Subject: Folding music stand for schools

Hello,

We supply music schools, which lend every pupil a folding music stand to carry between home, lessons and concerts. The stands they buy now are too heavy for the younger children or bend within a term. We expect to take 100,000 a year. Schools choose by price, so a stand should leave the factory for no more than 6 euros.

It has to hold two A4 pages side by side, or an open book of 1 kg and up to 25 mm thick. The shelf must set at any height from 700 mm, for a seated child, to 900 mm, for a standing one. The slope must set anywhere from upright to flat, and the stand must neither slip nor tip with the book on it. Loose pages should stay put in a light draught.

Packed, it goes into a bag 650 mm long and 150 mm across, and it may weigh 1.25 kg at most. Players sit close together, so the feet must stay inside a circle of 800 mm.

Pupils are not gentle. A hand that presses straight down over the middle of the shelf with 50 N must not make the stand sink. A pull of 20 N down at either end of the shelf must not bend it.

A ten-year-old should set it up within a minute, without tools, and nothing should come off in normal use. The stands live in damp cupboards and must not rust there. They should be black, for the stage, and must not mark a wooden floor.

Please tell us what you propose.

Kind regards,
Purchasing, school music supplies

## Design

## What the loads come to

The stand weighs about 11.5 N and the book 10 N. With a 50 N hand, the feet carry 72 N, or 24 N each.

The flat desk is the worst case for slope. The book's middle then lies 190 mm from the tilt axis: 10 N × 0.19 m = 1.9 N m. The desk's own 6 N, at about 100 mm, adds 0.6 N m, so the joint must hold 2.5 N m.

## A desk that goes into a 150 mm bag

| Choice | Option | At the brief's limits | Result |
|---|---|---|---|
| Desk | steel sheet, 440 × 300 × 0.8 | 0.83 kg before any shelf, and too wide for the bag | rejected |
| | two hinged half sheets | still 220 mm wide | rejected |
| | linkage of riveted strips | 0.24 kg without the shelf; folds onto its spine | chosen |
| Pole | one tube | cannot cover 700 to 900 mm and fit 650 mm | rejected |
| | three tubes | shorter than the bag needs, with another clamp to pay for | rejected |
| | two tubes | 422 mm of travel | chosen |
| Base | steel plate, 300 across × 3 | 1.7 kg alone | rejected |
| | three braced legs | fold against the pole | chosen |

On each side, the spine, half the shelf (a ledge) and two long arms form a kite. The short sides are 133 mm and the long ones 208 mm. Pulling the ledge down swings the arms out behind the pages, to a span of 607 mm. Links of 135 and 85 mm steady the arms' crossing. Open, their outer pins lie 218 mm apart, so the links are nearly straight.

On each side, every arm and link has its own layer, with at least 0.2 mm for powder between neighbours. Joggles in the spine and links clear the rivet heads.

## Stopping the ledges level

The two ledges make a shelf 441 mm wide and 36 mm deep. Their inner ends land on a tab of the spine, 18.3 mm below the pivots. Unless the desk is flat, the book's weight therefore holds it open, with no latch. The price is leverage: 20 N at 207 mm becomes 20 × 207 / 18.3 = 226 N at tab and pivot. That calls for S355, 1.5 mm thick, and an angle section. Wave washers give the joints drag, so that a half-open desk stays where it is left.

## Any slope, held by friction

A toothed joint would give steps, so the tube's flattened top is clamped between two cheeks. With 1 N m on the 40 mm wing knob, the M5 bolt pulls about 1 / (0.2 × 0.005) = 1,000 N.

The flat is 15 mm wide. Gripped alone, at a radius of about 7 mm, its two faces would hold 2 × 0.2 × 1,000 × 0.007 = 2.8 N m. A 50 N hand on the shelf of the flat, loaded desk asks for 2.5 + 50 × 0.022 = 3.6 N m. A horseshoe plate, 26 mm across and 2.5 mm thick, is therefore welded round the flat. The cheeks are as wide, and dished to grip at about 12 mm: 2 × 0.2 × 1,000 × 0.012 = 4.8 N m. The welds stay inside the hollow of the dish.

## Any height, and no pulling the pole apart

The tubes are 10 × 1.2 and 14 × 0.9 mm. The desk's 2.5 N m bends the upper one to 2,500 / 65 = 38 MPa. A screw in the collar pushes it into a vee of two ribs. At 0.5 N m the screw gives 500 N, and the friction is (500 + 2 × 354) × 0.15 = 180 N.

A bare screw would mark the powder, and the tube would rust there. Each clamp screw therefore has an acetal pad pressed into its bored tip. The pad is 3.8 mm across, to pass the nut's thread. 500 N makes 44 MPa over its whole face, but 500 / 8.2 = 61 MPa on the ring round its stem, and more where the flat pad first meets the round tube. It will bed in there, so its wear is to be tested.

A plastic insert guides the upper tube's lower end. Three dimples in the lower tube stop it with 54 mm of overlap. At the bottom it lands on the hub's floor.

## Legs that fold with one slide

A runner on the lower tube carries the legs; braces tie them to a hub at the tube's foot. Sliding the runner down to a stop pin opens the legs to 69°, with the braces almost level.

Level braces carry almost no vertical load, so the legs push the runner up with most of the 72 N. The pin sets the spread; the clamp holds it. At 0.5 N m the clamp holds 2 × 0.15 × 500 = 150 N. Both clamps use the same knob, so one mould makes 200,000 a year.

The legs are flat strip, 10 × 2 mm, because a blanked strip costs less than a tube with formed ends. In their own plane they are stiff. Sideways they are not: 6.7 mm³ × 355 MPa / 342 mm is about 7 N at a foot.

## Pieces for 6 euros at 100,000 a year

| Pieces | Material | Process | What it asks of the shape |
|---|---|---|---|
| Long arms, legs | S355 | pierced and blanked from coil | one thickness, round ends |
| Spine, links, braces | S355 | progressive die | shallow joggles clear of the holes |
| Ledges | S355 | progressive die, mirrored pair | inside bend radius of one thickness |
| Bracket plate | DC01 | pierced and blanked | holes well inside the edge |
| Tilt plate | S355 | blanked from coil | slot open at one end, blunt tips |
| Hub | DC01 | blanked and folded | reliefs at the bends |
| Tilt yoke | S355 | blanked, dished and folded | cheeks 0.6° open, to let the plate in |
| Tubes | S355 | cut from stock tube; upper one flattened and pierced, lower one dimpled | stock sizes |
| Collar, runner, knobs | PA6-GF30 | injection moulded round nuts and screws | draft, even walls |
| Tube insert | acetal | injection moulded | slotted, springy spigot |
| Clamp pads | acetal | injection moulded | narrower than the nut's thread |
| Page wires | 301 spring steel | wire former, then blackened | open eyes and loops |
| Feet | rubber | pressed in a mould | pocket tighter than the leg |
| Tilt bolt | C10C | cold-headed, thread rolled, zinc-plated and passivated black | neck shorter than the cheek's thickness |

The stamped pieces and the tubes are powder-coated black before riveting, so that the joints stay free. Hub and stop pin are welded to the lower tube, the tilt plate to the upper one, and the yoke to the spine, while bare.

Bought parts are 23 semi-tubular rivets, three M5 nuts, two M5 × 20 screws with bored tips, a plain washer, six wave washers and the stop pin. The zinc on the fasteners is passivated black.

## Order of assembly

1. Weld and coat the steel pieces.
2. Slide the runner onto the lower tube; rivet legs and braces; push on the feet.
3. Put the collar on the upper tube and snap in the insert.
4. Feed the upper tube in, press the collar home, then strike the dimples above the insert. Press the pads into the clamp screws and fit the clamp knobs.
5. Rivet the desk on its spine, with the bracket plate and the two shoulder rivets last.
6. Join desk and pole with the tilt bolt, washer and wing knob.

## Check against the brief

| Target | Verdict |
|---|---|
| Two A4 pages | met: shelf 441 mm for 420 mm |
| Book 25 mm thick | met: 31 mm in front of the middle rivet heads |
| Shelf 700 to 900 mm | met: about 625 to 1,045 mm with the legs at their stop |
| Upright to flat with 1 kg, no slip | to be tested: 4.8 N m calculated against 2.5, with 1 N m on the knob |
| No tipping with the book | met with the legs at their stop: flat, the weight acts 2.5 / 21.5 = 0.12 m from the pole; the line between two feet is 0.17 m away |
| Pages in a draught | to be tested: each wire presses with under 0.2 N, and pages wider than A4 cover its pivot |
| Bag 650 × 150 mm | met: 559 mm long, 566 if a wing of the tilt knob points up; about 125 across |
| 1.25 kg | not shown: about 1.18 kg with the flat legs, which must be replaced; the channels' weight has to be worked out |
| Feet within 800 mm | met: about 690 mm |
| 50 N down without sinking | to be tested: with the desk flat and loaded, the tilt joint needs 3.6 N m and holds 4.8 by calculation. Its friction and a child's 1 N m on the knob are guesses, and the wide dish bends more than a narrow one. The height and leg clamps are to be tested with their pads, with 150 N calculated at the weaker one |
| 20 N at a ledge's end | to be tested: in 1.2 mm steel the rim of the pivot hole is expected to reach yield, with no margin; the ledges are therefore 1.5 mm thick, which cuts the stress to 1.2 / 1.5 = 80%, for about 60 g more. They must be pulled with the desk flat, too: the whole 20 N then bends a ledge over the spine's edge, and 80% may not be enough, so the stress there has to be worked out first. The pull also bends the pole's flat sideways, just below the cheeks: 20 × 220 / 13.5 = 326 MPa, less than a tenth under yield. The flat must be stiffened there |
| One minute, no tools | to be tested with children; no tools needed |
| Nothing comes off | met for the knobs: one turn frees each, and it takes 7 to 10 to remove it; the push fits of the feet and the clamp pads are to be tested, and the collar's with a pull on the clamped pole |
| No rust | not met yet: powder on the stamped steel and tubes, zinc on the fasteners, stainless wires. Powder doesn't reach deep into a tube, so the bores still need protection, as do the wave washers, before a test in damp air |
| Black | met but for the wave washers, whose finish must be chosen: black powder, plastic and rubber; in the small parts, which would else be bright, black-passivated zinc on the fasteners and blackened page wires |
| No floor marks | to be tested with the chosen rubber |
| 6 euros | not costed; served by coil-fed strip, stock tube, standard fasteners and the shared knob |

The low mass has a price. Down on the crown of the flat, loaded desk, 21.5 × (0.17 − 0.12) / (0.39 − 0.17) = 4.9 N tips the stand. This stays open: the 800 mm circle has room for legs 50 mm longer, and the buyer must say what push the stand has to bear. About 7 N sideways at a foot bends the thin strip, so the need for a stand that doesn't bend within a term is missed. The legs must become folded channels, stiff sideways right up to the runner; their section, weight and fit in its slots have to be worked out. About 70 g is left for them and for stiffening the pole's flat.

## Open points

The model below still has the flat legs, and the pole's flat isn't stiffened in it. Release waits for both changes, for the ledges' stress at the spine's edge, for protection of the tubes' bores and the wave washers, for the buyer's word on the push, for the tests in the table on stands with all changes made, and for weight and cost to be added up with them.

design.py (build123d, millimetres) builds the pieces and their assembly, and ends with product, the parts list, where each made piece names the folder of its shop programs.

FILE: design.py
from fractions import Fraction
from math import acos, asin, atan2, cos, degrees, dist, radians, sin, sqrt, tan

from build123d import *


# Strip
THIN, SPINE_T, LEDGE_T, THICK = 1.2, 1.5, 1.5, 2
COAT = 0.2  # room between two powder-coated faces
LAYER = THIN + COAT
STRIP_W = 8
BEND_R, THICK_BEND_R = 1.2, 1.6
RIVET_D, RIVET_HOLE = 3.1, 3.4  # 1/8 inch semi-tubular rivet, ASME B18.7
RIVET_HEAD, RIVET_HEAD_H, RIVET_ROLL, RIVET_ROLL_H = 5.6, 0.9, 4.8, 0.6
CLINCH = 2  # of a rivet's length is rolled over
SHOULDER_D, SHOULDER_HOLE, SHOULDER_HEAD = 4, 4.3, 6.4  # the ledges turn on shoulder rivets, in coated holes
WAVE_M3, WAVE_M4, WAVE_T = (7, 3.2), (9, 4.3), 0.5  # DIN 137 wave washers, the drag of arms, knees and ledges
WAVE_ROOM = 0.8  # leaves them spring travel

# Desk: x across, y up the spine from the ledge pivots, z toward the reader from the ledges' backs
PIVOT_X = 7.5
KITE = 133  # ledge pivot to either arm's pivot
ARM, ARM_TIP = 208, 103
MEDIUM, SHORT = 135, 85
TOP_ROW = 289
JOGGLE, JOGGLE_AT, JOGGLE_RUN = 1.2, 9, 6  # a step in each link clears the folded rivet heads
UPRIGHT_Z, LATERAL_Z = -LAYER, -2 * LAYER
MEDIUM_Z = LATERAL_Z - LAYER - JOGGLE
SHORT_Z = MEDIUM_Z - WAVE_ROOM - THIN
FOOT_Z, MIDDLE_Z, TOP_Z = -COAT - SPINE_T, LATERAL_Z - COAT - SPINE_T, SHORT_Z - JOGGLE - COAT - SPINE_T
SPINE_W, SPINE_FOOT, SPINE_TOP, SPINE_CORNER = 25, -14.5, 348, 2
CROWN_H, CROWN_W, CROWN_R = 4, 7, 15
SPINE_STEPS = [(8, FOOT_Z), (15, MIDDLE_Z), (160, MIDDLE_Z), (172, TOP_Z)]
HANG_HOLE, HANG_AT = 4, 211
LEDGE_END, LEDGE_UP, LEDGE_DOWN, LEDGE_CORNER = 213, 6.5, 19, 2
SHELF, SHELF_RAKE, SHELF_CORNER = 36, 7, 6
STOP_W, STOP_L = 6, 6  # tab of the spine, on which the ends of both shelves land
LEDGE_START = PIVOT_X - STOP_W / 2
BRACKET_HALF, BRACKET_UP, BRACKET_SIDE, BRACKET_CHIN, BRACKET_CORNER = 13.5, 6, 4, 15.5, 5
BRACKET_HOLE, BRACKET_HOLE_AT, BRACKET_Z = 2.5, 9.5, LEDGE_T + WAVE_ROOM + COAT / 2
WIRE_AT, BOSS_D, BOSS_H = 207, 7, 1.2  # the boss sinks the wire rivet's roll
WIRE_D, WIRE_L, EYE_R, LOOP_R, EYE_TURN = 1.2, 112, 2.4, 2.6, 285
WIRE_KNEE, WIRE_DIP, WIRE_BEND_R = 80, 2, 10  # the tip dips onto the ledge or the page
WIRE_PRELOAD = 8  # degrees more than it sits

# Tilt joint
YOKE_HALF, YOKE_H, CHEEK_W, CHEEK_RELIEF = 14.5, 12, 26, 1  # behind the ledges
CHEEK_IN, CHEEK_OUT = 8.5, 24  # where the cheeks start and stop closing in
APRON_W, APRON_TIP, APRON_L = 24, 6, 27  # hangs from the bridge, and is welded to the spine's foot
CHEEK_FLARE = 0.6  # degrees that a cheek stands open until it is clamped: a lead-in, and room for the powder
DISH_D, DISH_H = 22, 0.5  # each cheek is dished, so that it grips with its rim
TILT_Y, CHEEK_END = 40, 12.5
PLATE_T, PLATE_TIP = 2.5, 8  # a horseshoe round the tube's flat, as wide as the cheeks; its tips end that far below the bolt
TILT_DEPTH = THICK + THICK_BEND_R + CHEEK_RELIEF + CHEEK_W / 2
M5, M5_PITCH, M5_HOLE = 5, 0.8, 5.4  # ISO metric M5
M5_FLATS, NUT_H, SCREW_HEAD_H, SCREW_L = 8, 4.7, 3.5, 20  # ISO 4032 nuts and ISO 4017 screws
BOLT_HEAD, BOLT_HEAD_H, BOLT_RIM = 11, 2, 0.7
BOLT_L, BOLT_PLAIN, BOLT_NECK, BOLT_TIP = 16, 7, 1.7, 0.6  # the square neck ends inside the cheek
NECK_SQUARE = 5.3  # keys the neck in the left cheek
WASHER_D, WASHER_HOLE, WASHER_T = 10, 5.3, 1  # ISO 7089 M5
WING_HUB, WING_H, WING_SPAN, WING_T, WING_FROM, WING_CAP = 12.6, 16, 40, 4.2, 10, 3

# Pole
UPPER_D, UPPER_WALL, UPPER_L = 10, 1.2, 545
FLAT_L, FLAT_HOLE_AT = 30, 8.5
FLAT_W, FLAT_RUN = 15, 1.2 * UPPER_D
LOWER_D, LOWER_WALL, LOWER_L = 14, 0.9, 482
DIMPLE_R, DIMPLE_H, DIMPLE_DOWN = 2, 0.7, 52  # three ball dimples under the tube's top stop the insert
INSERT_D, INSERT_L, INSERT_FLATS, INSERT_BORE, INSERT_ROOF = 11.8, 8, 11.4, 7.2, 2.5
SPIGOT_D, SPIGOT_L, SPIGOT_ROOT, SPIGOT_CORE, SPIGOT_SLOT = 7.4, 23, 5, 3, 3.4
BARB, BARB_D, BARB_AT, BARB_HOLE = 0.7, 4, 18, 4.8  # the barbs spring out with play in the coated hole
GUIDE_D, RUNNER_BORE = 10.4, 14.5  # slide on the coated tubes
DRAFT, CORE_DRAFT = 1, 0.6
LEAN = tan(radians(CORE_DRAFT))
COLLAR_R, COLLAR_H = 10.2, 27
COLLAR_SCREW, RUNNER_SCREW = 19.5, 20
SOCKET_D, COLLAR_SOCKET, COLLAR_BORE, COLLAR_MOUTH = 14.9, 14, 13, 11
CRUSH_D, CRUSH_W, CRUSH_LEAD, CRUSH_RIBS = 13.9, 0.8, 1.5, range(30, 360, 60)  # crush ribs, 0.22 tight on the coated tube
RIB_T, VEE_RIBS = 1.6, (135, 225)  # the screw pushes the upper tube into this vee
WALL = 2.8
NUT_AT, NUT_BOSS_L, NUT_BOSS_W = 8.9, 18, 13.6  # the nuts are moulded in
KNOB_D, KNOB_H, KNOB_NECK, KNOB_HUB, KNOB_SEAT, FLUTES = 25, 12.5, 6.5, 10, 5.5, 18
PAD_D, PAD_T, PAD_BORE, PAD_STEM, PAD_STEM_L = 3.8, 1.5, 2, 2.1, 4  # pressed into the clamp screw's tip; passes the nut

# Tripod
RUNNER_R, RUNNER_H, LUG_W, LUG_END, LUG_DROP, LUG_BLEND = 10.6, 28, 9.4, 28, 7, 5
LUG_GRIP = 9.05  # across a drafted lug, at its rivet
PIVOT_R, LEG_PIVOT_Z = 19, 12  # legs and braces turn at the same radius
LEG_W, LEG, LEG_JOINT = 10, 342, 174
LEG_FOLDED = 2.2
BRACE = 163
BRACE_STEP = THICK / 2 + COAT + THIN / 2  # joggle from the leg's side into its plane
FOOT_L, FOOT_W, FOOT_T, FOOT_SOLE, FOOT_R, GRIP = 22, 15, 7, 4, 2.5, 0.4
HUB_PIVOT_Z, HUB_EAR = 11, 5
HUB_NECK, HUB_HOLE = 12, 6  # the hub's floor, on which the lowered pole lands
HUB_IN, PLUG_D = LOWER_D / 2 + 0.1, 4  # each wall is plug-welded to the bare tube
OPEN_RISE = 65  # of the legs' pivots over the braces' at the runner's stop, where the braces lie level
STUD_D, STUD_L, STUD_FLANGE, STUD_FLANGE_H = 3, 5, 4.5, 1  # ISO 13918 weld pin behind the tube, that stop

TILT, LEG_ANGLE, TRIPOD_TURN, WIRE_RAISED = 28, 46, 9, 17
ENGAGED = 60  # upper tube inside the lower one, with the insert below it

# Loads, in newtons
MUSIC, MUSIC_AT, OPENING = 10, 150, 20  # a book and the height of its middle; a hand at a ledge's tip

# Travel
TILT_RANGE, WIRE_RANGE, WIRE_ON_PAGE = [-130, 150], (-6, 240), 65  # the desk meets the pole, a wire the shelf
TILT_PACKED = 145  # the folded desk hangs beside the lowered pole
TURNS_OFF = {"height knob": 9, "tripod knob": 7, "tilt knob": 10}  # until a knob leaves its thread

ON_BASE, UNDER_BASE = (Align.CENTER, Align.CENTER, Align.MIN), (Align.CENTER, Align.CENTER, Align.MAX)
CHEEK_X = (PLATE_T + THICK) / 2
CHEEK_PATH = [(YOKE_HALF + THICK / 2, YOKE_H / 2), (YOKE_HALF + THICK / 2, -CHEEK_IN), (CHEEK_X, -CHEEK_OUT), (CHEEK_X, -TILT_Y - CHEEK_W / 2)]
DIMPLE_AT = LOWER_D / 2 - DIMPLE_H + DIMPLE_R  # centre of the ball that strikes it
STOP_Y = SPINE_T / 2 - LEDGE_DOWN
SPINE_PATH = [(STOP_Y, STOP_L - SPINE_T / 2), (STOP_Y, FOOT_Z), *SPINE_STEPS, (SPINE_TOP, TOP_Z)]
HUB_MID = HUB_IN + THIN / 2
HUB_CORNER = (HUB_MID - LAYER * cos(radians(30))) / sin(radians(30))  # radius at which a wall turns into an ear
HUB_SIDE = [Vector(r, -LAYER).rotate(Axis.Z, 60) for r in (HUB_CORNER, PIVOT_R + HUB_EAR)]
HUB_PATH = [(p.X, -p.Y) for p in HUB_SIDE[::-1]] + [(p.X, p.Y) for p in HUB_SIDE]


def link_path(length, step):
    """Side view of a link's underside, from the hole at 0 to the joggled one."""
    knee = length - JOGGLE_AT
    return [(-STRIP_W / 2, 0), (knee - JOGGLE_RUN, 0), (knee, step), (length + STRIP_W / 2, step)]


def bent_section(path, thickness, plane=Plane.XY, radius=BEND_R):
    """Section of a strip whose middle follows the path."""
    with BuildSketch(plane) as section:
        with BuildLine():
            FilletPolyline(path, radius=radius + thickness / 2)
        trace(line_width=thickness)
    return section.sketch


def flat_strip(length, width, thickness, holes):
    with BuildPart() as strip:
        with BuildSketch():
            with Locations((length / 2, 0)):
                SlotCenterToCenter(length, width)
            with Locations([(x, 0) for x in holes]):
                Circle(RIVET_HOLE / 2, mode=Mode.SUBTRACT)
        extrude(amount=thickness)
    return strip.part


def joggled_strip(length, step):
    with BuildPart() as link:
        extrude(bent_section([(x, z + THIN / 2) for x, z in link_path(length, step)], THIN, Plane.XZ), STRIP_W, both=True)
        with Locations((0, 0, -STRIP_W)):
            add(flat_strip(length, STRIP_W, 2 * STRIP_W, [0, length]), mode=Mode.INTERSECT)
    return link.part


def make_long_arm():
    return flat_strip(ARM + ARM_TIP - STRIP_W / 2, STRIP_W, THIN, [0, ARM])


def make_medium_link():
    return joggled_strip(MEDIUM, JOGGLE)


def make_short_link():
    return joggled_strip(SHORT, -JOGGLE)


def make_brace():
    return joggled_strip(BRACE, -BRACE_STEP)


def make_leg():
    return flat_strip(LEG - LEG_W / 2, LEG_W, THICK, [0, LEG_JOINT])


def make_spine():
    half = SPINE_W / 2
    with BuildPart() as spine:
        extrude(bent_section([(y, z + SPINE_T / 2) for y, z in SPINE_PATH], SPINE_T, Plane.YZ), SPINE_W, both=True)
        with BuildSketch() as plan:
            right = [(STOP_W / 2, -LEDGE_DOWN - 1), (STOP_W / 2, SPINE_FOOT), (half, SPINE_FOOT),
                     (half, SPINE_TOP - CROWN_H), (CROWN_W / 2, SPINE_TOP)]
            Polygon(*right, *[(-x, y) for x, y in reversed(right)], align=None)
            fillet(plan.vertices().group_by(Axis.Y)[-1], CROWN_R)
            fillet([v for v in plan.vertices() if abs(v.X) > half - 0.01], SPINE_CORNER)
            fillet([v for v in plan.vertices() if dist((abs(v.X), v.Y), right[1]) < 0.01], BEND_R)
            with Locations([(x, y) for x in (-PIVOT_X, PIVOT_X) for y in (0, KITE, TOP_ROW)]):
                Circle(RIVET_HOLE / 2, mode=Mode.SUBTRACT)
            with Locations((0, HANG_AT)):
                Circle(HANG_HOLE / 2, mode=Mode.SUBTRACT)
        extrude(amount=SPINE_W, both=True, mode=Mode.INTERSECT)
    return spine.part


def make_right_ledge():
    root = 2 * LEDGE_T  # bent round one thickness
    with BuildPart() as ledge:
        with BuildSketch() as back:
            with Locations((-LEDGE_START, root - LEDGE_DOWN)):
                Rectangle(LEDGE_START + LEDGE_END, LEDGE_UP + LEDGE_DOWN - root, align=Align.MIN)
            for end, radius in ((0, LEDGE_START), (-1, LEDGE_CORNER)):
                fillet(back.vertices().group_by(Axis.Y)[-1].sort_by(Axis.X)[end], radius)
        extrude(amount=LEDGE_T)
        heel = ledge.faces().sort_by(Axis.Y)[0]
        revolve(heel, Axis((0, root - LEDGE_DOWN, root), (-1, 0, 0)), 90)
        with BuildSketch(Plane.XZ.offset(LEDGE_DOWN)) as shelf:
            Polygon((-LEDGE_START, STOP_L), (-LEDGE_START, root), (LEDGE_END, root), (LEDGE_END - SHELF_RAKE, SHELF),
                    (SHELF_RAKE - LEDGE_START, SHELF), align=None)
            fillet(shelf.vertices().group_by(Axis.Y)[-1], SHELF_CORNER)
        extrude(amount=-LEDGE_T)
        for z, mode in ((LEDGE_T, Mode.ADD), (0, Mode.SUBTRACT)):  # embossed boss under the wire's eye
            with Locations((WIRE_AT, 0, z)):
                Cone(BOSS_D / 2 + BOSS_H, BOSS_D / 2, BOSS_H, align=ON_BASE, mode=mode)
        Hole(SHOULDER_HOLE / 2)
        with Locations((KITE, 0), (WIRE_AT, 0)):
            Hole(RIVET_HOLE / 2)
    return ledge.part


def make_left_ledge():
    return mirror(make_right_ledge(), Plane.YZ)


def make_bracket_plate():
    with BuildPart() as plate:
        with BuildSketch() as plan:
            Polygon((-BRACKET_HALF, BRACKET_UP), (-BRACKET_HALF, -BRACKET_SIDE), (0, -BRACKET_CHIN), (BRACKET_HALF, -BRACKET_SIDE),
                    (BRACKET_HALF, BRACKET_UP), align=None)
            fillet(plan.vertices(), BRACKET_CORNER)
            with Locations((-PIVOT_X, 0), (PIVOT_X, 0)):
                Circle(SHOULDER_HOLE / 2, mode=Mode.SUBTRACT)
            with Locations((0, -BRACKET_HOLE_AT)):
                Circle(BRACKET_HOLE / 2, mode=Mode.SUBTRACT)
        extrude(amount=THICK)
    return plate.part


def make_right_page_wire():
    knee = Vector(-WIRE_KNEE, EYE_R)
    tip = Plane(Pos(knee) * Rot(Y=-WIRE_DIP) * Rot(Z=180) * Pos(X=WIRE_L - WIRE_KNEE))
    loop = tip * JernArc((0, 0), (1, 0), LOOP_R, EYE_TURN)
    with BuildPart() as wire:
        with BuildLine() as path:
            eye = CenterArc((0, 0), EYE_R, 90 - EYE_TURN, EYE_TURN)
            FilletPolyline(eye @ 1, knee, tip.origin, radius=WIRE_BEND_R)
            add(loop)
        with BuildSketch(Plane(eye @ 0, z_dir=eye % 0)):
            Circle(WIRE_D / 2)
        sweep(path=path.wire())
    return wire.part


def make_left_page_wire():
    return mirror(make_right_page_wire(), Plane.YZ)


def make_tilt_yoke():
    side, root, half = YOKE_HALF + THICK / 2, THICK + THICK_BEND_R, YOKE_H / 2
    front, back, end = CHEEK_W / 2 - TILT_DEPTH, -CHEEK_W / 2 - TILT_DEPTH, -TILT_Y - CHEEK_W / 2
    with BuildPart() as yoke:
        extrude(bent_section(CHEEK_PATH, THICK, Plane.XY.offset(-root), THICK_BEND_R), back + root)
        with BuildSketch(Plane.YZ):
            with BuildLine():
                FilletPolyline((-half, 0), (-half, front), (end, front), (end, back), (half, back), (half, 0),
                               radius=[CHEEK_RELIEF, CHEEK_END, CHEEK_END, THICK])
                Line((half, 0), (-half, 0))
            make_face()
        extrude(amount=2 * side, mode=Mode.INTERSECT)
        for x, mode in ((CHEEK_X + THICK / 2, Mode.ADD), (CHEEK_X - THICK / 2, Mode.SUBTRACT)):
            with Locations(Plane.YZ * Pos(-TILT_Y, -TILT_DEPTH, x)):
                Cone(DISH_D / 2 + DISH_H, DISH_D / 2, DISH_H, align=ON_BASE, mode=mode)
        mirror(about=Plane.YZ)
        bridge = [(-side, -root - 0.5), (-side, -THICK / 2), (side, -THICK / 2), (side, -root - 0.5)]
        extrude(bent_section(bridge, THICK, Plane.XZ, THICK_BEND_R), half, both=True)
        with BuildSketch() as apron:
            Polygon((-APRON_W / 2, -half), (-APRON_TIP / 2, -APRON_L), (APRON_TIP / 2, -APRON_L), (APRON_W / 2, -half), align=None)
            fillet(apron.vertices().group_by(Axis.Y)[0], THICK)
        extrude(amount=-THICK)
        with Locations((-PIVOT_X, 0), (PIVOT_X, 0)):
            Hole(RIVET_HOLE / 2)
        with Locations(Plane.YZ * Pos(-TILT_Y, -TILT_DEPTH)):
            Hole(M5_HOLE / 2)
            Box(NECK_SQUARE, NECK_SQUARE, side, align=UNDER_BASE, mode=Mode.SUBTRACT)
    return yoke.part


def make_tilt_plate():
    with BuildPart() as plate:  # the tilt bolt's axis lies at the origin
        with BuildSketch():
            Circle(CHEEK_W / 2)
            with Locations((0, FLAT_HOLE_AT)):
                Rectangle(FLAT_W + 0.2, 2 * CHEEK_W, align=(Align.CENTER, Align.MAX), mode=Mode.SUBTRACT)
            with Locations((0, -PLATE_TIP)):
                Rectangle(2 * CHEEK_W, CHEEK_W, align=(Align.CENTER, Align.MAX), mode=Mode.SUBTRACT)
        extrude(amount=PLATE_T)
    return plate.part


def make_upper_tube():
    start = UPPER_L - FLAT_L
    with BuildPart() as tube:
        with BuildSketch():
            Circle(UPPER_D / 2)
            Circle(UPPER_D / 2 - UPPER_WALL, mode=Mode.SUBTRACT)
        extrude(amount=start - FLAT_RUN)
        for inset, mode in ((0, Mode.ADD), (UPPER_WALL, Mode.SUBTRACT)):
            with BuildSketch(Plane.XY.offset(start - FLAT_RUN)):
                SlotOverall(UPPER_D - 2 * inset + 0.02, UPPER_D - 2 * inset, rotation=90)
            with BuildSketch(Plane.XY.offset(start)):
                SlotOverall(FLAT_W - 2 * inset, max(2 * (UPPER_WALL - inset), 0.05), rotation=90)
            loft(ruled=True, mode=mode)
        with BuildSketch(Plane.XY.offset(start)):
            SlotOverall(FLAT_W, 2 * UPPER_WALL, rotation=90)
        extrude(amount=FLAT_L)
        with Locations(Plane.YZ * Pos(0, UPPER_L - FLAT_HOLE_AT)):
            Hole(M5_HOLE / 2)
        with Locations(Plane.YZ * Pos(0, BARB_AT)):
            Hole(BARB_HOLE / 2)
    return tube.part


def make_lower_tube(dimpled=True):
    with BuildPart() as tube:
        Cylinder(LOWER_D / 2, LOWER_L, align=ON_BASE)
        Hole(LOWER_D / 2 - LOWER_WALL)
        if dimpled:
            for radius, mode in ((DIMPLE_R + LOWER_WALL, Mode.ADD), (DIMPLE_R, Mode.SUBTRACT)):
                with Locations((0, 0, LOWER_L - DIMPLE_DOWN)), PolarLocations(DIMPLE_AT, 3, 90):
                    Sphere(radius, mode=mode)
            Cylinder(LOWER_D / 2, LOWER_L, align=ON_BASE, mode=Mode.INTERSECT)
    return tube.part


def make_hub():
    with BuildPart() as wall:  # one wall and its two ears, facing +x
        extrude(bent_section(HUB_PATH, THIN, Plane.XY.offset(HUB_PIVOT_Z)), HUB_EAR, both=True)
        for turn in (-60, 60):
            with BuildSketch(Plane.XZ.rotated((0, 0, turn))):
                with Locations((PIVOT_R, HUB_PIVOT_Z)):
                    Rectangle(2 * HUB_EAR, 2 * HUB_EAR, align=(Align.MIN, Align.CENTER))
                    Circle(HUB_EAR, mode=Mode.SUBTRACT)
                    Circle(RIVET_HOLE / 2)
            extrude(amount=2 * LAYER, both=True, mode=Mode.SUBTRACT)
        neck = [(HUB_IN - BEND_R - THIN, THIN / 2), (HUB_MID, THIN / 2), (HUB_MID, HUB_PIVOT_Z)]
        extrude(bent_section(neck, THIN, Plane.XZ), HUB_NECK / 2, both=True)
        notch = (HUB_NECK / 2, HUB_PIVOT_Z - HUB_EAR)
        fillet([e for e in wall.edges().filter_by(Axis.X) if dist((abs(e.center().Y), e.center().Z), notch) < 0.01], BEND_R)
        with Locations(Plane.YZ * Pos(0, HUB_PIVOT_Z)):
            Hole(PLUG_D / 2)
    with BuildPart() as hub:
        with BuildSketch():
            Polygon([Vector(HUB_IN - BEND_R, y).rotate(Axis.Z, a) for a in (60, 180, 300) for y in (-HUB_NECK / 2, HUB_NECK / 2)], align=None)
            Circle(HUB_HOLE / 2, mode=Mode.SUBTRACT)
        extrude(amount=THIN)
        with PolarLocations(0, 3, 60):
            add(wall.part)
    return hub.part

def nut_room(height):
    """Room of the moulded-in nut on the +x side, with the screw's hole, the groove of the core that backs it, and a hollow below."""
    top, face = height + M5_HOLE / 2 + 0.5, NUT_AT + NUT_H
    with BuildPart() as room:
        with Locations(Pos(Z=height) * Rot(Y=90) * Pos(Z=NUT_AT)):
            add(hexagon(NUT_H))
            Cylinder(M5 / 2, NUT_H, align=ON_BASE)
        with Locations(Plane.YZ * Pos(0, height, face)):
            Cylinder(M5_HOLE / 2, NUT_BOSS_L, align=ON_BASE)
        with BuildSketch():
            Rectangle(NUT_AT + top * LEAN, M5_HOLE, align=(Align.MIN, Align.CENTER))
        extrude(amount=top, taper=CORE_DRAFT)
        with BuildSketch():
            with Locations((NUT_BOSS_L - WALL, 0)):
                RectangleRounded(NUT_BOSS_L - NUT_AT - 2 * WALL, NUT_BOSS_W - 2 * WALL, 1, align=(Align.MAX, Align.CENTER))
        extrude(amount=height - M5_FLATS / 2 - WALL, taper=CORE_DRAFT)
    return room.part


def collar_body():
    with BuildPart() as body:
        with BuildSketch() as plan:
            with BuildLine():
                face = Line((NUT_BOSS_L, -NUT_BOSS_W / 2), (NUT_BOSS_L, NUT_BOSS_W / 2))
                reach = face @ 1
                touch = degrees(atan2(reach.Y, reach.X) + acos(COLLAR_R / reach.length))
                back = CenterArc((0, 0), COLLAR_R, touch, 360 - 2 * touch)
                Line(face @ 1, back @ 0)
                Line(back @ 1, face @ 0)
            make_face()
            fillet(plan.vertices().group_by(Axis.X)[-1], 2)
        extrude(amount=COLLAR_H, taper=DRAFT)
        fillet(body.edges().group_by(Axis.Z)[-1], 1.2)
    return body.part


def ribbed_bore(steps, crests, rib, angles):
    """A drafted core in steps of (diameter, depth), with ribs at those angles whose crests lie on a true cylinder."""
    with BuildPart() as core:
        for bore, depth in steps:
            Cone(bore / 2, bore / 2 - depth * tan(radians(DRAFT)), depth, align=ON_BASE)
        with BuildSketch(Plane.XY.offset(depth)):
            with Locations([Rot(Z=angle) * Pos(crests / 2) for angle in angles]):
                Rectangle(WALL, rib)
        extrude(amount=-depth, taper=CORE_DRAFT, mode=Mode.SUBTRACT)
        Cylinder(crests / 2, depth, align=ON_BASE)
    return core.part

def make_collar():
    guide = COLLAR_H - COLLAR_SOCKET
    with BuildPart() as collar:
        add(collar_body())
        add(ribbed_bore([(SOCKET_D, COLLAR_SOCKET)], CRUSH_D, CRUSH_W, CRUSH_RIBS), mode=Mode.SUBTRACT)
        Cone(SOCKET_D / 2 + 0.2, CRUSH_D / 2 - 0.2, CRUSH_LEAD, align=ON_BASE, mode=Mode.SUBTRACT)
        with Locations((0, 0, COLLAR_SOCKET)):
            add(ribbed_bore([(COLLAR_BORE, guide - WALL), (COLLAR_MOUTH, guide)], GUIDE_D, RIB_T, VEE_RIBS), mode=Mode.SUBTRACT)
        add(nut_room(COLLAR_SCREW), mode=Mode.SUBTRACT)
    return collar.part


def runner_body():
    with BuildPart() as shoulder:  # what falls away over each lug
        with BuildSketch(Plane.XZ) as side:
            ridge, brow = (PIVOT_R - 1, RUNNER_H), (LUG_END - 1.2, RUNNER_H - LUG_DROP)
            Polygon((LUG_END, 0), (2 * LUG_END, 0), (2 * LUG_END, 2 * RUNNER_H), (0, 2 * RUNNER_H), (0, RUNNER_H), ridge, brow, align=None)
            fillet([v for v in side.vertices() if min(dist((v.X, v.Y), p) for p in (ridge, brow)) < 0.01], LUG_BLEND)
        extrude(amount=LUG_W, both=True)
    with BuildPart() as body:
        with BuildSketch() as plan:
            Circle(RUNNER_R)
            with PolarLocations(0, 3, 60):
                Rectangle(LUG_END + 2, LUG_W, align=(Align.MIN, Align.CENTER))
            fillet([v for v in plan.vertices() if abs(Vector(v).length - RUNNER_R) < 0.01 and v.X < 0], LUG_BLEND)
            Rectangle(NUT_BOSS_L, NUT_BOSS_W, align=(Align.MIN, Align.CENTER))
            fillet([v for v in plan.vertices() if abs(abs(v.Y) - NUT_BOSS_W / 2) < 0.01 and v.X > 0], 2)
        extrude(amount=RUNNER_H)
        draft(body.faces().filter_by(Plane.XY, reverse=True), Plane.XY, DRAFT)
        with PolarLocations(0, 3, 60):
            add(shoulder.part, mode=Mode.SUBTRACT)
        fillet([e for e in body.faces().sort_by(Axis.Z)[-1].edges() if abs((e @ 0).length - (e @ 1).length) > 0.5], 1)
    return body.part


def make_runner(drilled=True):
    roof = RUNNER_H - WALL
    with BuildPart() as leg_slot:
        with BuildSketch():
            with Locations((RUNNER_R - 0.5, 0)):
                Rectangle(LUG_END, THICK + 2 * COAT + 2 * LEG_PIVOT_Z * LEAN, align=(Align.MIN, Align.CENTER))
        extrude(amount=roof, taper=CORE_DRAFT)
        with BuildSketch(Plane.XZ):
            Polygon((0, 0), (LUG_END + 1, 0), (LUG_END + 1, roof - LUG_DROP - 1), (PIVOT_R - 1, roof), (0, roof), align=None)
        extrude(amount=LUG_W, both=True, mode=Mode.INTERSECT)
        if drilled:
            with Locations(Plane.XZ * Pos(PIVOT_R, LEG_PIVOT_Z)):
                Cylinder(RIVET_HOLE / 2, 2 * LUG_W)
    with BuildPart() as runner:
        add(runner_body())
        Cone(RUNNER_BORE / 2 + RUNNER_H * LEAN, RUNNER_BORE / 2, RUNNER_H, align=ON_BASE, mode=Mode.SUBTRACT)
        with PolarLocations(0, 3, 60):
            add(leg_slot.part, mode=Mode.SUBTRACT)
        add(nut_room(RUNNER_SCREW), mode=Mode.SUBTRACT)
    return runner.part


def insert_core(reach=0):
    """The stepped hollow of the insert, drawn out by reach past its mouth."""
    mouth, tip = INSERT_L + reach, SPIGOT_ROOT - INSERT_ROOF
    with BuildPart() as core:
        with BuildSketch(Plane.XZ):
            Polygon((0, -mouth), (INSERT_BORE / 2 + (mouth - INSERT_ROOF) * LEAN, -mouth), (INSERT_BORE / 2, -INSERT_ROOF),
                    (SPIGOT_CORE / 2, -INSERT_ROOF), (SPIGOT_CORE / 2 - SPIGOT_ROOT * LEAN, tip), (0, tip), align=None)
        revolve(axis=Axis.Z)
    return core.part


def make_tube_insert(cored=True):
    spigot, crest = SPIGOT_D / 2, UPPER_D / 2 - UPPER_WALL + BARB
    with BuildPart() as barbs:  # round, with a ramp on top; they snap into the tube's cross hole
        with BuildSketch(Plane.XZ):
            Polygon((0, 0), (crest, 0), (crest, BARB_AT - 1), (spigot - 0.2, BARB_AT + 1.8), (0, BARB_AT + 1.8), align=None)
        revolve(axis=Axis.Z)
        with Locations(Plane.YZ * Pos(0, BARB_AT)):
            Cylinder(BARB_D / 2, UPPER_D, mode=Mode.INTERSECT)
    with BuildPart() as insert:
        Cylinder(INSERT_D / 2, INSERT_L, align=UNDER_BASE)
        Cylinder(spigot, SPIGOT_L, align=ON_BASE)
        chamfer(insert.edges().group_by(Axis.Z)[0] + insert.edges().group_by(Axis.Z)[-1], 0.6)
        Box(INSERT_FLATS, 2 * INSERT_D, 4 * SPIGOT_L, mode=Mode.INTERSECT)  # the gate and parting line lie on the flats
        add(barbs.part)
        for y, wider in ((-spigot, 0.2), (0, 0), (spigot, 0.2)):  # slot, with draft both ways
            with BuildSketch(Plane.XZ.offset(1.2 * y)):
                SlotCenterPoint((0, SPIGOT_L), (0, SPIGOT_ROOT + SPIGOT_SLOT / 2), SPIGOT_SLOT + wider)
        loft(ruled=True, mode=Mode.SUBTRACT)
        if cored:
            add(insert_core(), mode=Mode.SUBTRACT)
    return insert.part


def hexagon(height):
    with BuildPart() as prism:
        with BuildSketch():
            RegularPolygon(M5_FLATS / 2, 6, major_radius=False)
        extrude(amount=height)
        with BuildSketch(Plane.XZ):
            r, c = M5_FLATS / 2, 0.5
            Polygon((0, 0), (r, 0), (r + 0.87, c), (r + 0.87, height - c), (r, height), (0, height), align=None)
        revolve(axis=Axis.Z, mode=Mode.INTERSECT)
    return prism.part


def make_nut():
    with BuildPart() as nut:
        add(hexagon(NUT_H))
        Hole(M5 / 2)
    return nut.part


def make_clamp_screw():
    with BuildPart() as screw:
        Cylinder(M5 / 2, SCREW_L, align=UNDER_BASE)
        chamfer(screw.edges().sort_by(Axis.Z)[0], 0.6)
        add(hexagon(SCREW_HEAD_H))
        with Locations((0, 0, -SCREW_L)):  # bored for the pad
            Cylinder(PAD_BORE / 2, PAD_STEM_L + 0.5, align=ON_BASE, mode=Mode.SUBTRACT)
    return screw.part


def make_clamp_pad():
    with BuildPart() as pad:  # the screw's tip lies at the origin
        Cylinder(PAD_D / 2, PAD_T, align=UNDER_BASE)
        Cylinder(PAD_STEM / 2, PAD_STEM_L, align=ON_BASE)
    return pad.part


def make_clamp_knob():
    r, hub, under = KNOB_D / 2, KNOB_HUB / 2, KNOB_H - WALL
    with BuildPart() as knob:
        with BuildSketch(Plane.XZ) as section:
            Polygon((0, 0), (hub, 0), (hub + 2.2, under), (r - WALL, under), (r - WALL + 0.2, KNOB_NECK), (r, KNOB_NECK),
                    (r - 0.2, KNOB_H), (0, KNOB_H), align=None)
            fillet(section.vertices().group_by(Axis.Y)[-1].sort_by(Axis.X)[-1], 1.5)
        revolve(axis=Axis.Z)
        with PolarLocations(r + 0.6, FLUTES, 180 / FLUTES), Locations((0, 0, KNOB_NECK)):
            Cone(1.2, 1.4, KNOB_H - KNOB_NECK, align=ON_BASE, mode=Mode.SUBTRACT)
        with Locations((0, 0, KNOB_SEAT)):
            add(make_clamp_screw(), mode=Mode.SUBTRACT)
    return knob.part


def make_tilt_knob():
    r, tip = WING_HUB / 2, WING_SPAN / 2
    with BuildPart() as knob:
        for z, inset in ((0, 0.25), (WING_H - WING_CAP, 0), (WING_H, 0.2)):  # draft both ways from the parting
            with BuildSketch(Plane.XY.offset(z)) as plan:
                Circle(r - inset)
                SlotOverall(WING_SPAN - 2 * inset, WING_T - 2 * inset)
                fillet([v for v in plan.vertices() if abs(v.X) < r and abs(v.Y) > 1], 2 + inset)
        loft(ruled=True)
        fillet(knob.edges().group_by(Axis.Z)[-1], 1.2)
        with BuildSketch(Plane.XZ):  # the wings clear the yoke
            Polygon((r - 0.5, 0), (tip + 1, 0), (tip + 1, WING_FROM), align=None)
            mirror(about=Plane.YZ)
        extrude(amount=r, both=True, mode=Mode.SUBTRACT)
        add(hexagon(NUT_H), mode=Mode.SUBTRACT)
        with Locations((0, 0, NUT_H)):
            Cone(M5_HOLE / 2 + 0.3, M5_HOLE / 2 + 0.7, WING_H - NUT_H, align=ON_BASE, mode=Mode.SUBTRACT)
    return knob.part


def make_foot():
    with BuildPart() as foot:  # the leg comes in from -z, and its tip lies at the origin
        with BuildSketch(Plane.XY.offset(FOOT_SOLE - FOOT_L)):
            RectangleRounded(FOOT_T, FOOT_W, FOOT_R + 0.5)
        extrude(amount=FOOT_L)
        fillet(foot.edges().group_by(Axis.Z)[-1], FOOT_R)
        with BuildSketch(Plane.YZ):  # pocket, a squeeze on the leg
            SlotCenterPoint((0, -FOOT_L), (0, -LEG_W / 2), LEG_W - GRIP)
        extrude(amount=(THICK - GRIP) / 2, both=True, mode=Mode.SUBTRACT)
    return foot.part


def make_rivet(grip, shoulder=0):
    """As set: the head's underside at z = 0, the rolled end under -grip; shoulder is the length of a thicker step under the head."""
    r, bore, end, head = RIVET_D / 2, 1.1, -grip - RIVET_ROLL_H, (SHOULDER_HEAD if shoulder else RIVET_HEAD) / 2
    with BuildPart() as rivet:
        with BuildSketch(Plane.XZ):
            with BuildLine():
                crown = TangentArc((0, RIVET_HEAD_H), (head, 0.2), tangent=(1, 0))
                Polyline(crown @ 1, (head, 0), (r, 0), (r, -grip), (RIVET_ROLL / 2, -grip))
                ThreePointArc((RIVET_ROLL / 2, -grip), ((RIVET_ROLL / 2 + bore) / 2, end), (bore, -grip))
                Polyline((bore, -grip), (0, 0.8 - grip), (0, RIVET_HEAD_H))
            make_face()
        revolve(axis=Axis.Z)
        if shoulder:
            Cylinder(SHOULDER_D / 2, shoulder, align=UNDER_BASE)
    return rivet.part


def make_tilt_bolt():
    with BuildPart() as bolt:
        with BuildSketch(Plane.XZ):
            with BuildLine():
                crown = TangentArc((0, BOLT_HEAD_H), (BOLT_HEAD / 2, BOLT_RIM), tangent=(1, 0))
                Polyline(crown @ 1, (BOLT_HEAD / 2, 0), (0, 0), crown @ 0)
            make_face()
        revolve(axis=Axis.Z)
        Box(M5, M5, BOLT_NECK, align=UNDER_BASE)
        Cylinder(M5 / 2, BOLT_L, align=UNDER_BASE)
        chamfer(bolt.edges().sort_by(Axis.Z)[0], BOLT_TIP)
    return bolt.part


def make_stop_pin():
    with BuildPart() as pin:
        Cylinder(STUD_FLANGE / 2, STUD_FLANGE_H, align=ON_BASE)
        Cylinder(STUD_D / 2, STUD_L, align=ON_BASE)
    return pin.part


def make_washer(outside, hole, thickness):
    with BuildPart() as washer:
        Cylinder(outside / 2, thickness, align=ON_BASE)
        Hole(hole / 2)
    return washer.part


def meet(a, reach_a, b, reach_b):
    """The pin that lies reach_a from a and reach_b from b, on the right of the line from a to b."""
    d = dist(a, b)
    turn = atan2(b[1] - a[1], b[0] - a[0]) - acos((reach_a**2 + d**2 - reach_b**2) / (2 * reach_a * d))
    return a[0] + reach_a * cos(turn), a[1] + reach_a * sin(turn)


def lay(a, b, z, side=1):
    """Place of a strip that runs from a toward b; side -1 is the left half of the desk."""
    return Pos(side * a[0], a[1], z) * Rot(Z=degrees(atan2(b[1] - a[1], side * (b[0] - a[0]))))


def runner_rise(angle):
    """Height of the legs' pivots over the braces' pivots, at that angle between leg and pole."""
    out = LEG_JOINT * sin(radians(angle))
    return LEG_JOINT * cos(radians(angle)) + sqrt(BRACE**2 - out**2)


if __name__ == "__main__":
    # Tripod, in the plane of one leg: radius and height
    s, c = sin(radians(LEG_ANGLE)), cos(radians(LEG_ANGLE))
    hip = (PIVOT_R, (LEG + FOOT_SOLE - FOOT_R) * c + (FOOT_W / 2 - FOOT_R) * s + FOOT_R)
    stay = (hip[0] + LEG_JOINT * s, hip[1] - LEG_JOINT * c)
    fork = (PIVOT_R, hip[1] - runner_rise(LEG_ANGLE))
    legs = [Rot(Z=TRIPOD_TURN + a) * Rot(X=90) for a in (0, 120, 240)]
    hub_at = Pos(Z=fork[1] - HUB_PIVOT_Z) * Rot(Z=TRIPOD_TURN)
    lower_at = hub_at * Pos(Z=THIN + BEND_R)
    lower_top = lower_at.position.Z + LOWER_L
    runner_at = Pos(Z=hip[1] - LEG_PIVOT_Z) * Rot(Z=TRIPOD_TURN + 180)
    collar_at = Pos(Z=lower_top - COLLAR_SOCKET) * Rot(Z=TRIPOD_TURN + 180)
    clamps = [collar_at * Pos(Z=COLLAR_SCREW) * Rot(Y=90), runner_at * Pos(Z=RUNNER_SCREW) * Rot(Y=90)]
    stop_pin_at = hub_at * Rot(Z=60) * Pos(LOWER_D / 2, 0, HUB_PIVOT_Z + OPEN_RISE - LEG_PIVOT_Z - STUD_FLANGE / 2) * Rot(Y=90)
    screws = [at * Pos(Z=d / 2 + PAD_T + SCREW_L) for at, d in zip(clamps, (UPPER_D, LOWER_D))]

    # Pole and tilt joint
    upper_at = Pos(Z=lower_top - ENGAGED)
    tilt_at = upper_at * Pos(Z=UPPER_L - FLAT_HOLE_AT) * Rot(X=90 - TILT)
    bolt_axis = tilt_at * Rot(Y=90)
    cheek = CHEEK_X + THICK / 2 + DISH_H
    desk = tilt_at * Pos(0, TILT_Y, TILT_DEPTH - FOOT_Z)

    # Pins of the desk's right half
    heel, elbow, middle, top, eye = (PIVOT_X, 0), (PIVOT_X + KITE, 0), (PIVOT_X, KITE), (PIVOT_X, TOP_ROW), (PIVOT_X + WIRE_AT, 0)
    cross = meet(elbow, ARM, middle, ARM)
    knee = meet(top, SHORT, cross, MEDIUM)
    sides = {"right": 1, "left": -1}
    wire_z = LEDGE_T + BOSS_H + WIRE_D / 2

    def pin(point, z, side):
        return desk * Pos(side * point[0], point[1], z)

    shoulder = COAT + BRACKET_Z + THICK  # spans the coated ledge and plate, and leaves the wave washer its travel
    grips = {"Short rivet": LEDGE_T + LAYER, "Top rivet": SPINE_T + LAYER, "Spine rivet": SPINE_T + LAYER + WAVE_ROOM,
             "Medium rivet": THIN + 2 * LAYER, "Knee rivet": 2 * THIN + WAVE_ROOM, "Wire rivet": LEDGE_T + WIRE_D,
             "Leg rivet": THICK + LAYER, "Runner rivet": LUG_GRIP}
    rivet = {name: make_rivet(grip) for name, grip in grips.items()}
    ledge_rivet = make_rivet(shoulder + SPINE_T + THICK, shoulder)
    washered = [(middle, MIDDLE_Z - WAVE_T), (knee, MEDIUM_Z - WAVE_T)]
    arm, medium, short, nut = make_long_arm(), make_medium_link(), make_short_link(), make_nut()
    wave, ledge_wave = make_washer(*WAVE_M3, WAVE_T), make_washer(*WAVE_M4, WAVE_T)  # drawn flat
    leg, brace, foot, knob, screw = make_leg(), make_brace(), make_foot(), make_clamp_knob(), make_clamp_screw()
    pad = make_clamp_pad()

    assembly = Compound(children=[
        lower_at * make_lower_tube(),  # Lower tube-1
        hub_at * make_hub(),  # Hub-1
        stop_pin_at * make_stop_pin(),  # Stop pin-1
        runner_at * make_runner(),  # Runner-1
        collar_at * make_collar(),  # Collar-1
        *[at * lay(hip, stay, -THICK / 2) * leg for at in legs],  # Leg
        *[at * lay(stay, fork, THICK / 2 + COAT) * brace for at in legs],  # Brace
        *[at * lay(hip, stay, 0) * Pos(LEG, 0) * Rot(Y=90) * foot for at in legs],  # Foot
        *[at * Pos(*hip, grips["Runner rivet"] / 2) * rivet["Runner rivet"] for at in legs],  # Runner rivet
        *[at * Pos(*stay, THICK / 2 + LAYER) * rivet["Leg rivet"] for at in legs],  # Leg rivet
        *[at * Pos(*fork, grips["Medium rivet"] / 2) * rivet["Medium rivet"] for at in legs],  # Medium rivet
        *[at * Pos(Z=NUT_AT) * nut for at in clamps],  # Nut
        *[at * screw for at in screws],  # Clamp screw
        *[at * Pos(Z=-SCREW_L) * pad for at in screws],  # Clamp pad
        *[at * Pos(Z=-KNOB_SEAT) * knob for at in screws],  # Clamp knob
        upper_at * make_upper_tube(),  # Upper tube-1
        upper_at * Pos(Z=UPPER_L - FLAT_HOLE_AT) * Rot(Y=90) * Rot(Z=90) * Pos(Z=-PLATE_T / 2) * make_tilt_plate(),  # Tilt plate-1
        upper_at * make_tube_insert(),  # Tube insert-1
        bolt_axis * Pos(Z=-cheek) * Rot(X=180) * make_tilt_bolt(),  # Tilt bolt-1
        bolt_axis * Pos(Z=cheek) * make_washer(WASHER_D, WASHER_HOLE, WASHER_T),  # Washer-1
        bolt_axis * Pos(Z=cheek + WASHER_T) * nut,  # Nut-3
        bolt_axis * Pos(Z=cheek + WASHER_T) * make_tilt_knob(),  # Tilt knob-1
        desk * Pos(Z=FOOT_Z) * make_tilt_yoke(),  # Tilt yoke-1
        desk * make_spine(),  # Spine-1
        desk * Pos(Z=BRACKET_Z) * make_bracket_plate(),  # Bracket plate-1
        *[pin(point, z, side) * wave for point, z in washered for side in sides.values()],  # Wave washer
        *[pin(heel, LEDGE_T, side) * ledge_wave for side in sides.values()],  # Ledge wave washer
        pin(heel, 0, 1) * make_right_ledge(),  # Right ledge-1
        pin(heel, 0, -1) * make_left_ledge(),  # Left ledge-1
        *[desk * lay(elbow, cross, UPRIGHT_Z, side) * arm for side in sides.values()],  # Long arm
        *[desk * lay(middle, cross, LATERAL_Z, side) * arm for side in sides.values()],  # Long arm
        *[desk * lay(knee, cross, MEDIUM_Z, side) * medium for side in sides.values()],  # Medium link
        *[desk * lay(knee, top, SHORT_Z, side) * short for side in sides.values()],  # Short link
        pin(eye, wire_z, 1) * make_right_page_wire(),  # Right page wire-1
        pin(eye, wire_z, -1) * Rot(Z=WIRE_RAISED) * make_left_page_wire(),  # Left page wire-1
        *[pin(heel, BRACKET_Z + THICK, side) * ledge_rivet for side in sides.values()],  # Ledge rivet
        *[pin(cross, UPRIGHT_Z + THIN, side) * rivet["Medium rivet"] for side in sides.values()],  # Medium rivet
        *[pin(elbow, LEDGE_T, side) * rivet["Short rivet"] for side in sides.values()],  # Short rivet
        *[pin(knee, MEDIUM_Z + THIN, side) * rivet["Knee rivet"] for side in sides.values()],  # Knee rivet
        *[pin(middle, LATERAL_Z + THIN, side) * rivet["Spine rivet"] for side in sides.values()],  # Spine rivet
        *[pin(top, TOP_Z + SPINE_T + LAYER, side) * rivet["Top rivet"] for side in sides.values()],  # Top rivet
        *[pin(eye, wire_z + WIRE_D / 2, side) * rivet["Wire rivet"] for side in sides.values()],  # Wire rivet
    ])

    def made(name, material, finish):
        return {name: {"folder": name.lower().replace(" ", "_"), "material": material, "finish": finish}}

    def point(place):
        return list(place.position)

    def way(place, z=1):
        return list(Plane(place).z_dir * z)

    def hinge(name, on, place, z=1, **more):
        return {"name": name, "type": "hinge", "on": on, "moves": name, "at": point(place), "axis": way(place, z), **more}

    def knob_joint(name, on, place):
        return {"name": name, "type": "screw", "on": on, "moves": name, "at": point(place), "axis": way(place),
                "pitch": M5_PITCH, "range": [0, 360 * TURNS_OFF[name]], "comes_out": True}

    def put(copy, place, z=1, travel=30):
        return {"put": [copy], "from": way(place, z), "travel": travel}

    pieces, zinc = {}, {"material": "zinc steel", "finish": "blackened steel"}  # passivated black
    for name in ("Bracket plate", "Hub"):
        pieces |= made(name, "steel DC01", "black paint")
    for name in ("Spine", "Right ledge", "Left ledge", "Long arm", "Medium link", "Short link", "Tilt yoke", "Tilt plate",
                 "Leg", "Brace", "Upper tube", "Lower tube"):
        pieces |= made(name, "structural steel S355", "black paint")
    for name in ("Collar", "Runner", "Clamp knob", "Tilt knob"):
        pieces |= made(name, "PA6-GF30", "black plastic")
    for name in ("Right page wire", "Left page wire"):
        pieces |= made(name, "stainless spring steel 301", "blackened steel")
    pieces |= made("Tube insert", "acetal (POM)", "black plastic") | made("Foot", "rubber", "black rubber")
    pieces |= made("Clamp pad", "acetal (POM)", "black plastic")
    pieces |= made("Tilt bolt", "cold-heading steel C10C", "blackened steel")
    pieces["Tilt bolt"]["threads"] = [{"male": True, "d": M5, "pitch": M5_PITCH, "from": [0, 0, -BOLT_L], "to": [0, 0, -BOLT_PLAIN - M5_PITCH]}]
    pieces["Lower tube"]["set"] = True

    for name, grip in grips.items():
        inches = Fraction(round(32 * (grip + CLINCH) / IN), 32)
        pieces[name] = {"bought": f"semi-tubular rivet 1/8 x {inches} inch, oval head, steel, ASME B18.7", **zinc, "set": True}
    pieces |= {"Nut": {"bought": "ISO4032 M5", **zinc}, "Clamp screw": {"bought": f"ISO4017 M5x{SCREW_L}", **zinc},
               "Washer": {"bought": "ISO7089 M5", **zinc}, "Wave washer": {"bought": "DIN137 M3"}, "Ledge wave washer": {"bought": "DIN137 M4"},
               "Ledge rivet": {"bought": f"semi-tubular shoulder rivet 1/8 inch, shoulder {SHOULDER_D} x {shoulder:g}, oval head, steel",
                               **zinc, "set": True},
               "Stop pin": {"bought": f"weld stud {STUD_D} x {STUD_L}, unthreaded, ISO 13918 UT, steel",
                            "material": "mild steel S235", "finish": "black paint"}}

    bodies = {"frame": ["Lower tube-1", "Hub-1", "Stop pin-1", "Collar-1", "Nut-1", "Medium rivet-1", "Medium rivet-2", "Medium rivet-3"],
              "runner": ["Runner-1", "Nut-2", "Runner rivet-1", "Runner rivet-2", "Runner rivet-3"],
              "height knob": ["Clamp knob-1", "Clamp screw-1", "Clamp pad-1"],
              "tripod knob": ["Clamp knob-2", "Clamp screw-2", "Clamp pad-2"],
              "pole": ["Upper tube-1", "Tilt plate-1", "Tube insert-1"], "tilt bolt": ["Tilt bolt-1"], "tilt knob": ["Tilt knob-1", "Nut-3"],
              "tilt": ["Tilt yoke-1", "Spine-1", "Bracket plate-1", "Washer-1",
                       *[f"{name}-{n}" for name in ("Wave washer", "Ledge wave washer", "Ledge rivet", "Spine rivet", "Top rivet") for n in (1, 2)]]}
    spread, folded = (rise - runner_rise(LEG_ANGLE) for rise in (OPEN_RISE, runner_rise(LEG_FOLDED)))
    lowest = ENGAGED + INSERT_L - LOWER_L - BEND_R
    highest = ENGAGED - DIMPLE_DOWN - sqrt((DIMPLE_R + LOWER_WALL)**2 - (DIMPLE_AT - INSERT_D / 2)**2)
    fold = 90 - 2 * degrees(asin((STRIP_W + RIVET_HEAD) / 4 / KITE))
    joints = [knob_joint("height knob", "frame", screws[0]), knob_joint("tripod knob", "runner", screws[1]),
              {"name": "runner", "type": "slide", "on": "frame", "moves": "runner", "at": point(runner_at), "axis": [0, 0, 1],
               "range": [spread, folded], "after": {"tripod knob": 360}, "holds_by": ["Clamp pad-2", "Lower tube-1"], "lifted": True},
              {"name": "pole", "type": "turn-slide", "on": "frame", "moves": "pole", "at": point(collar_at), "axis": [0, 0, 1],
               "range": [lowest, highest], "after": {"height knob": 360}, "holds_by": ["Clamp pad-1", "Upper tube-1"]},
              hinge("tilt", "pole", bolt_axis, -1, range=TILT_RANGE, after={"tilt knob": 360}, holds_by=["Tilt yoke-1", "Tilt plate-1"]),
              {"name": "tilt bolt", "type": "slide", "on": "tilt", "moves": "tilt bolt", "at": point(bolt_axis), "axis": way(bolt_axis, -1),
               "range": [0, BOLT_L], "after": {"tilt knob": 360 * TURNS_OFF["tilt knob"]}, "comes_out": True},
              knob_joint("tilt knob", "tilt bolt", bolt_axis)]

    stops = [{"joint": "runner", "at": spread, "between": ["Runner-1", "Stop pin-1"]},
             {"joint": "runner", "at": folded, "between": ["Foot-1", "Brace-1"]},
             {"joint": "pole.slide", "at": highest, "between": ["Tube insert-1", "Lower tube-1"]},
             {"joint": "pole.slide", "at": lowest, "between": ["Tube insert-1", "Hub-1"]}]
    # Plug welds hold the hub, a stud weld the stop pin, two projection welds the yoke and two seams the tilt plate; all are made before coating
    joins = [["Hub-1", "Lower tube-1", "weld"], ["Stop pin-1", "Lower tube-1", "weld"], ["Tilt yoke-1", "Spine-1", "weld"],
             ["Collar-1", "Lower tube-1", "press"], ["Tube insert-1", "Upper tube-1", "snap"],
             ["Tilt plate-1", "Upper tube-1", "weld"], ["Clamp pad-1", "Clamp screw-1", "press"], ["Clamp pad-2", "Clamp screw-2", "press"]]
    joins += [[plastic, steel, "overmould"] for plastic, steel in (("Clamp knob-1", "Clamp screw-1"), ("Clamp knob-2", "Clamp screw-2"),
                                                                   ("Collar-1", "Nut-1"), ("Runner-1", "Nut-2"), ("Tilt knob-1", "Nut-3"))]
    loops = []
    for n, at in enumerate(legs, 1):
        bodies |= {f"leg {n}": [f"Leg-{n}", f"Foot-{n}", f"Leg rivet-{n}"], f"brace {n}": [f"Brace-{n}"]}
        joints += [hinge(f"leg {n}", "runner", at * Pos(*hip)), hinge(f"brace {n}", "frame", at * Pos(*fork))]
        loops.append({"between": [f"leg {n}", f"brace {n}"], "at": point(at * Pos(*stay, THICK / 2)), "axis": way(at)})
        joins.append([f"Foot-{n}", f"Leg-{n}", "press"])
    for n, (name, side) in enumerate(sides.items(), 1):
        ledge, wire, raised = f"{name.title()} ledge-1", f"{name.title()} page wire-1", WIRE_RAISED * (side < 0)
        bodies |= {f"{name} ledge": [ledge, f"Short rivet-{n}", f"Wire rivet-{n}"], f"{name} upright": [f"Long arm-{n}"],
                   f"{name} lateral": [f"Long arm-{n + 2}", f"Medium rivet-{n + 3}"], f"{name} medium link": [f"Medium link-{n}"],
                   f"{name} short link": [f"Short link-{n}", f"Knee rivet-{n}", f"Wave washer-{n + 2}"], f"{name} wire": [wire]}
        # Every clinch drags, as do the washers of ledge, lateral arm and knee; one pair is named
        joints += [hinge(f"{name} ledge", "tilt", pin(heel, 0, side), side, range=[0, fold], holds_by=[f"Ledge wave washer-{n}", ledge]),
                   hinge(f"{name} upright", f"{name} ledge", pin(elbow, 0, side), side),
                   hinge(f"{name} lateral", "tilt", pin(middle, LATERAL_Z, side), side),
                   hinge(f"{name} short link", "tilt", pin(top, TOP_Z + SPINE_T + COAT, side), side),
                   hinge(f"{name} medium link", f"{name} short link", pin(knee, MEDIUM_Z, side), side),
                   hinge(f"{name} wire", f"{name} ledge", pin(eye, wire_z, side), -side, range=[end - raised for end in WIRE_RANGE],
                         holds_by=[wire, f"Wire rivet-{n}"])]  # a finger lifts the sprung tip over arm and ledge
        loops += [{"between": [f"{name} lateral", f"{name} {other}"], "at": point(pin(cross, LATERAL_Z, side)), "axis": way(desk)}
                  for other in ("upright", "medium link")]
        stops += [{"joint": f"{name} ledge", "at": 0, "between": [ledge, "Spine-1"]},
                  {"joint": f"{name} ledge", "at": fold, "between": [f"Long arm-{n}", f"Spine rivet-{n}"]}]

    up = Location()
    order = [{"put": ["Lower tube-1"]}, put("Hub-1", up, -1), put("Stop pin-1", stop_pin_at),
             {"group": "runner", "steps": [{"put": ["Nut-2"]}, put("Runner-1", up)]}, put("@runner", up, 1, LOWER_L)]
    for n, at in enumerate(legs, 1):
        order += [put(f"Leg-{n}", at * lay(hip, stay, 0) * Rot(Y=90)), put(f"Runner rivet-{n}", at),
                  put(f"Brace-{n}", at * lay(fork, stay, 0) * Rot(Y=90)), put(f"Medium rivet-{n}", at), put(f"Leg rivet-{n}", at),
                  put(f"Foot-{n}", at * lay(hip, stay, 0) * Rot(Y=90))]
    order += [{"group": "pole", "steps": [{"put": ["Nut-1"]}, put("Collar-1", up),
                                          put("Upper tube-1", up, 1, 2 * ENGAGED), put("Tilt plate-1", up), put("Tube insert-1", up, -1)]},
              put("@pole", up, 1, 2 * ENGAGED)]  # then the lower tube is dimpled
    for n, at in enumerate(screws, 1):
        order += [{"group": f"knob {n}", "steps": [{"put": [f"Clamp screw-{n}"]}, put(f"Clamp knob-{n}", at), put(f"Clamp pad-{n}", at, -1)]},
                  put(f"@knob {n}", at)]
    steps = [{"put": ["Spine-1"]}, put("Tilt yoke-1", desk, -1)]  # stacked on the riveting jig's pins
    for n, hand in enumerate(("Right", "Left"), 1):
        steps += [put(f"Short link-{n}", desk), put(f"Top rivet-{n}", desk), put(f"Wave washer-{n + 2}", desk), put(f"Medium link-{n}", desk),
                  put(f"Knee rivet-{n}", desk), put(f"Long arm-{n + 2}", desk), put(f"Wave washer-{n}", desk, -1), put(f"Spine rivet-{n}", desk),
                  put(f"Long arm-{n}", desk), put(f"Medium rivet-{n + 3}", desk), put(f"{hand} ledge-1", desk, 1, 50), put(f"Short rivet-{n}", desk),
                  put(f"{hand} page wire-1", desk), put(f"Wire rivet-{n}", desk), put(f"Ledge wave washer-{n}", desk)]
    steps += [put(copy, desk) for copy in ("Bracket plate-1", "Ledge rivet-1", "Ledge rivet-2")]
    order += [{"group": "desk", "steps": steps}, put("@desk", up, 1, 40), put("Tilt bolt-1", bolt_axis, -1), put("Washer-1", bolt_axis),
              {"group": "tilt knob", "steps": [{"put": ["Nut-3"]}, put("Tilt knob-1", bolt_axis)]}, put("@tilt knob", bolt_axis)]

    product = {
        "name": "Folding music stand", "yearly": 100000, "pieces": pieces, "bodies": bodies, "joins": joins, "joints": joints,
        "stops": stops, "loops": loops, "order": order,
        "carries": [{"on": ["Right ledge-1", "Left ledge-1"], "newtons": MUSIC}],  # the book also leans on spine and arms
        "spec": {"grams": 1177, "loads": [{"on": "Spine-1", "newtons": MUSIC, "way": [0, 0, -1], "at": point(desk * Pos(0, MUSIC_AT, MIDDLE_Z))},
                                          {"on": "Right ledge-1", "newtons": OPENING, "way": [0, 0, -1], "at": point(pin(eye, LEDGE_T, 1))}]},
        "show": [{"move": {"left wire": -WIRE_RAISED, "height knob": 360, "tripod knob": 360, "tilt knob": 360}, "seconds": 0.4},
                 {"move": {"right ledge": fold, "left ledge": fold}, "seconds": 0.9},
                 {"move": {"pole.slide": lowest, "runner": folded - 1, "tilt": TILT_PACKED}, "seconds": 1.4},
                 {"move": {"pole.slide": 0, "runner": 0, "tilt": 0}, "seconds": 1.4},
                 {"move": {"right ledge": 0, "left ledge": 0}, "seconds": 1},
                 {"move": {"height knob": 0, "tripod knob": 0, "tilt knob": 0}, "seconds": 0.4},
                 {"move": {"right wire": WIRE_ON_PAGE, "left wire": WIRE_ON_PAGE - WIRE_RAISED}, "seconds": 0.8}],
    }
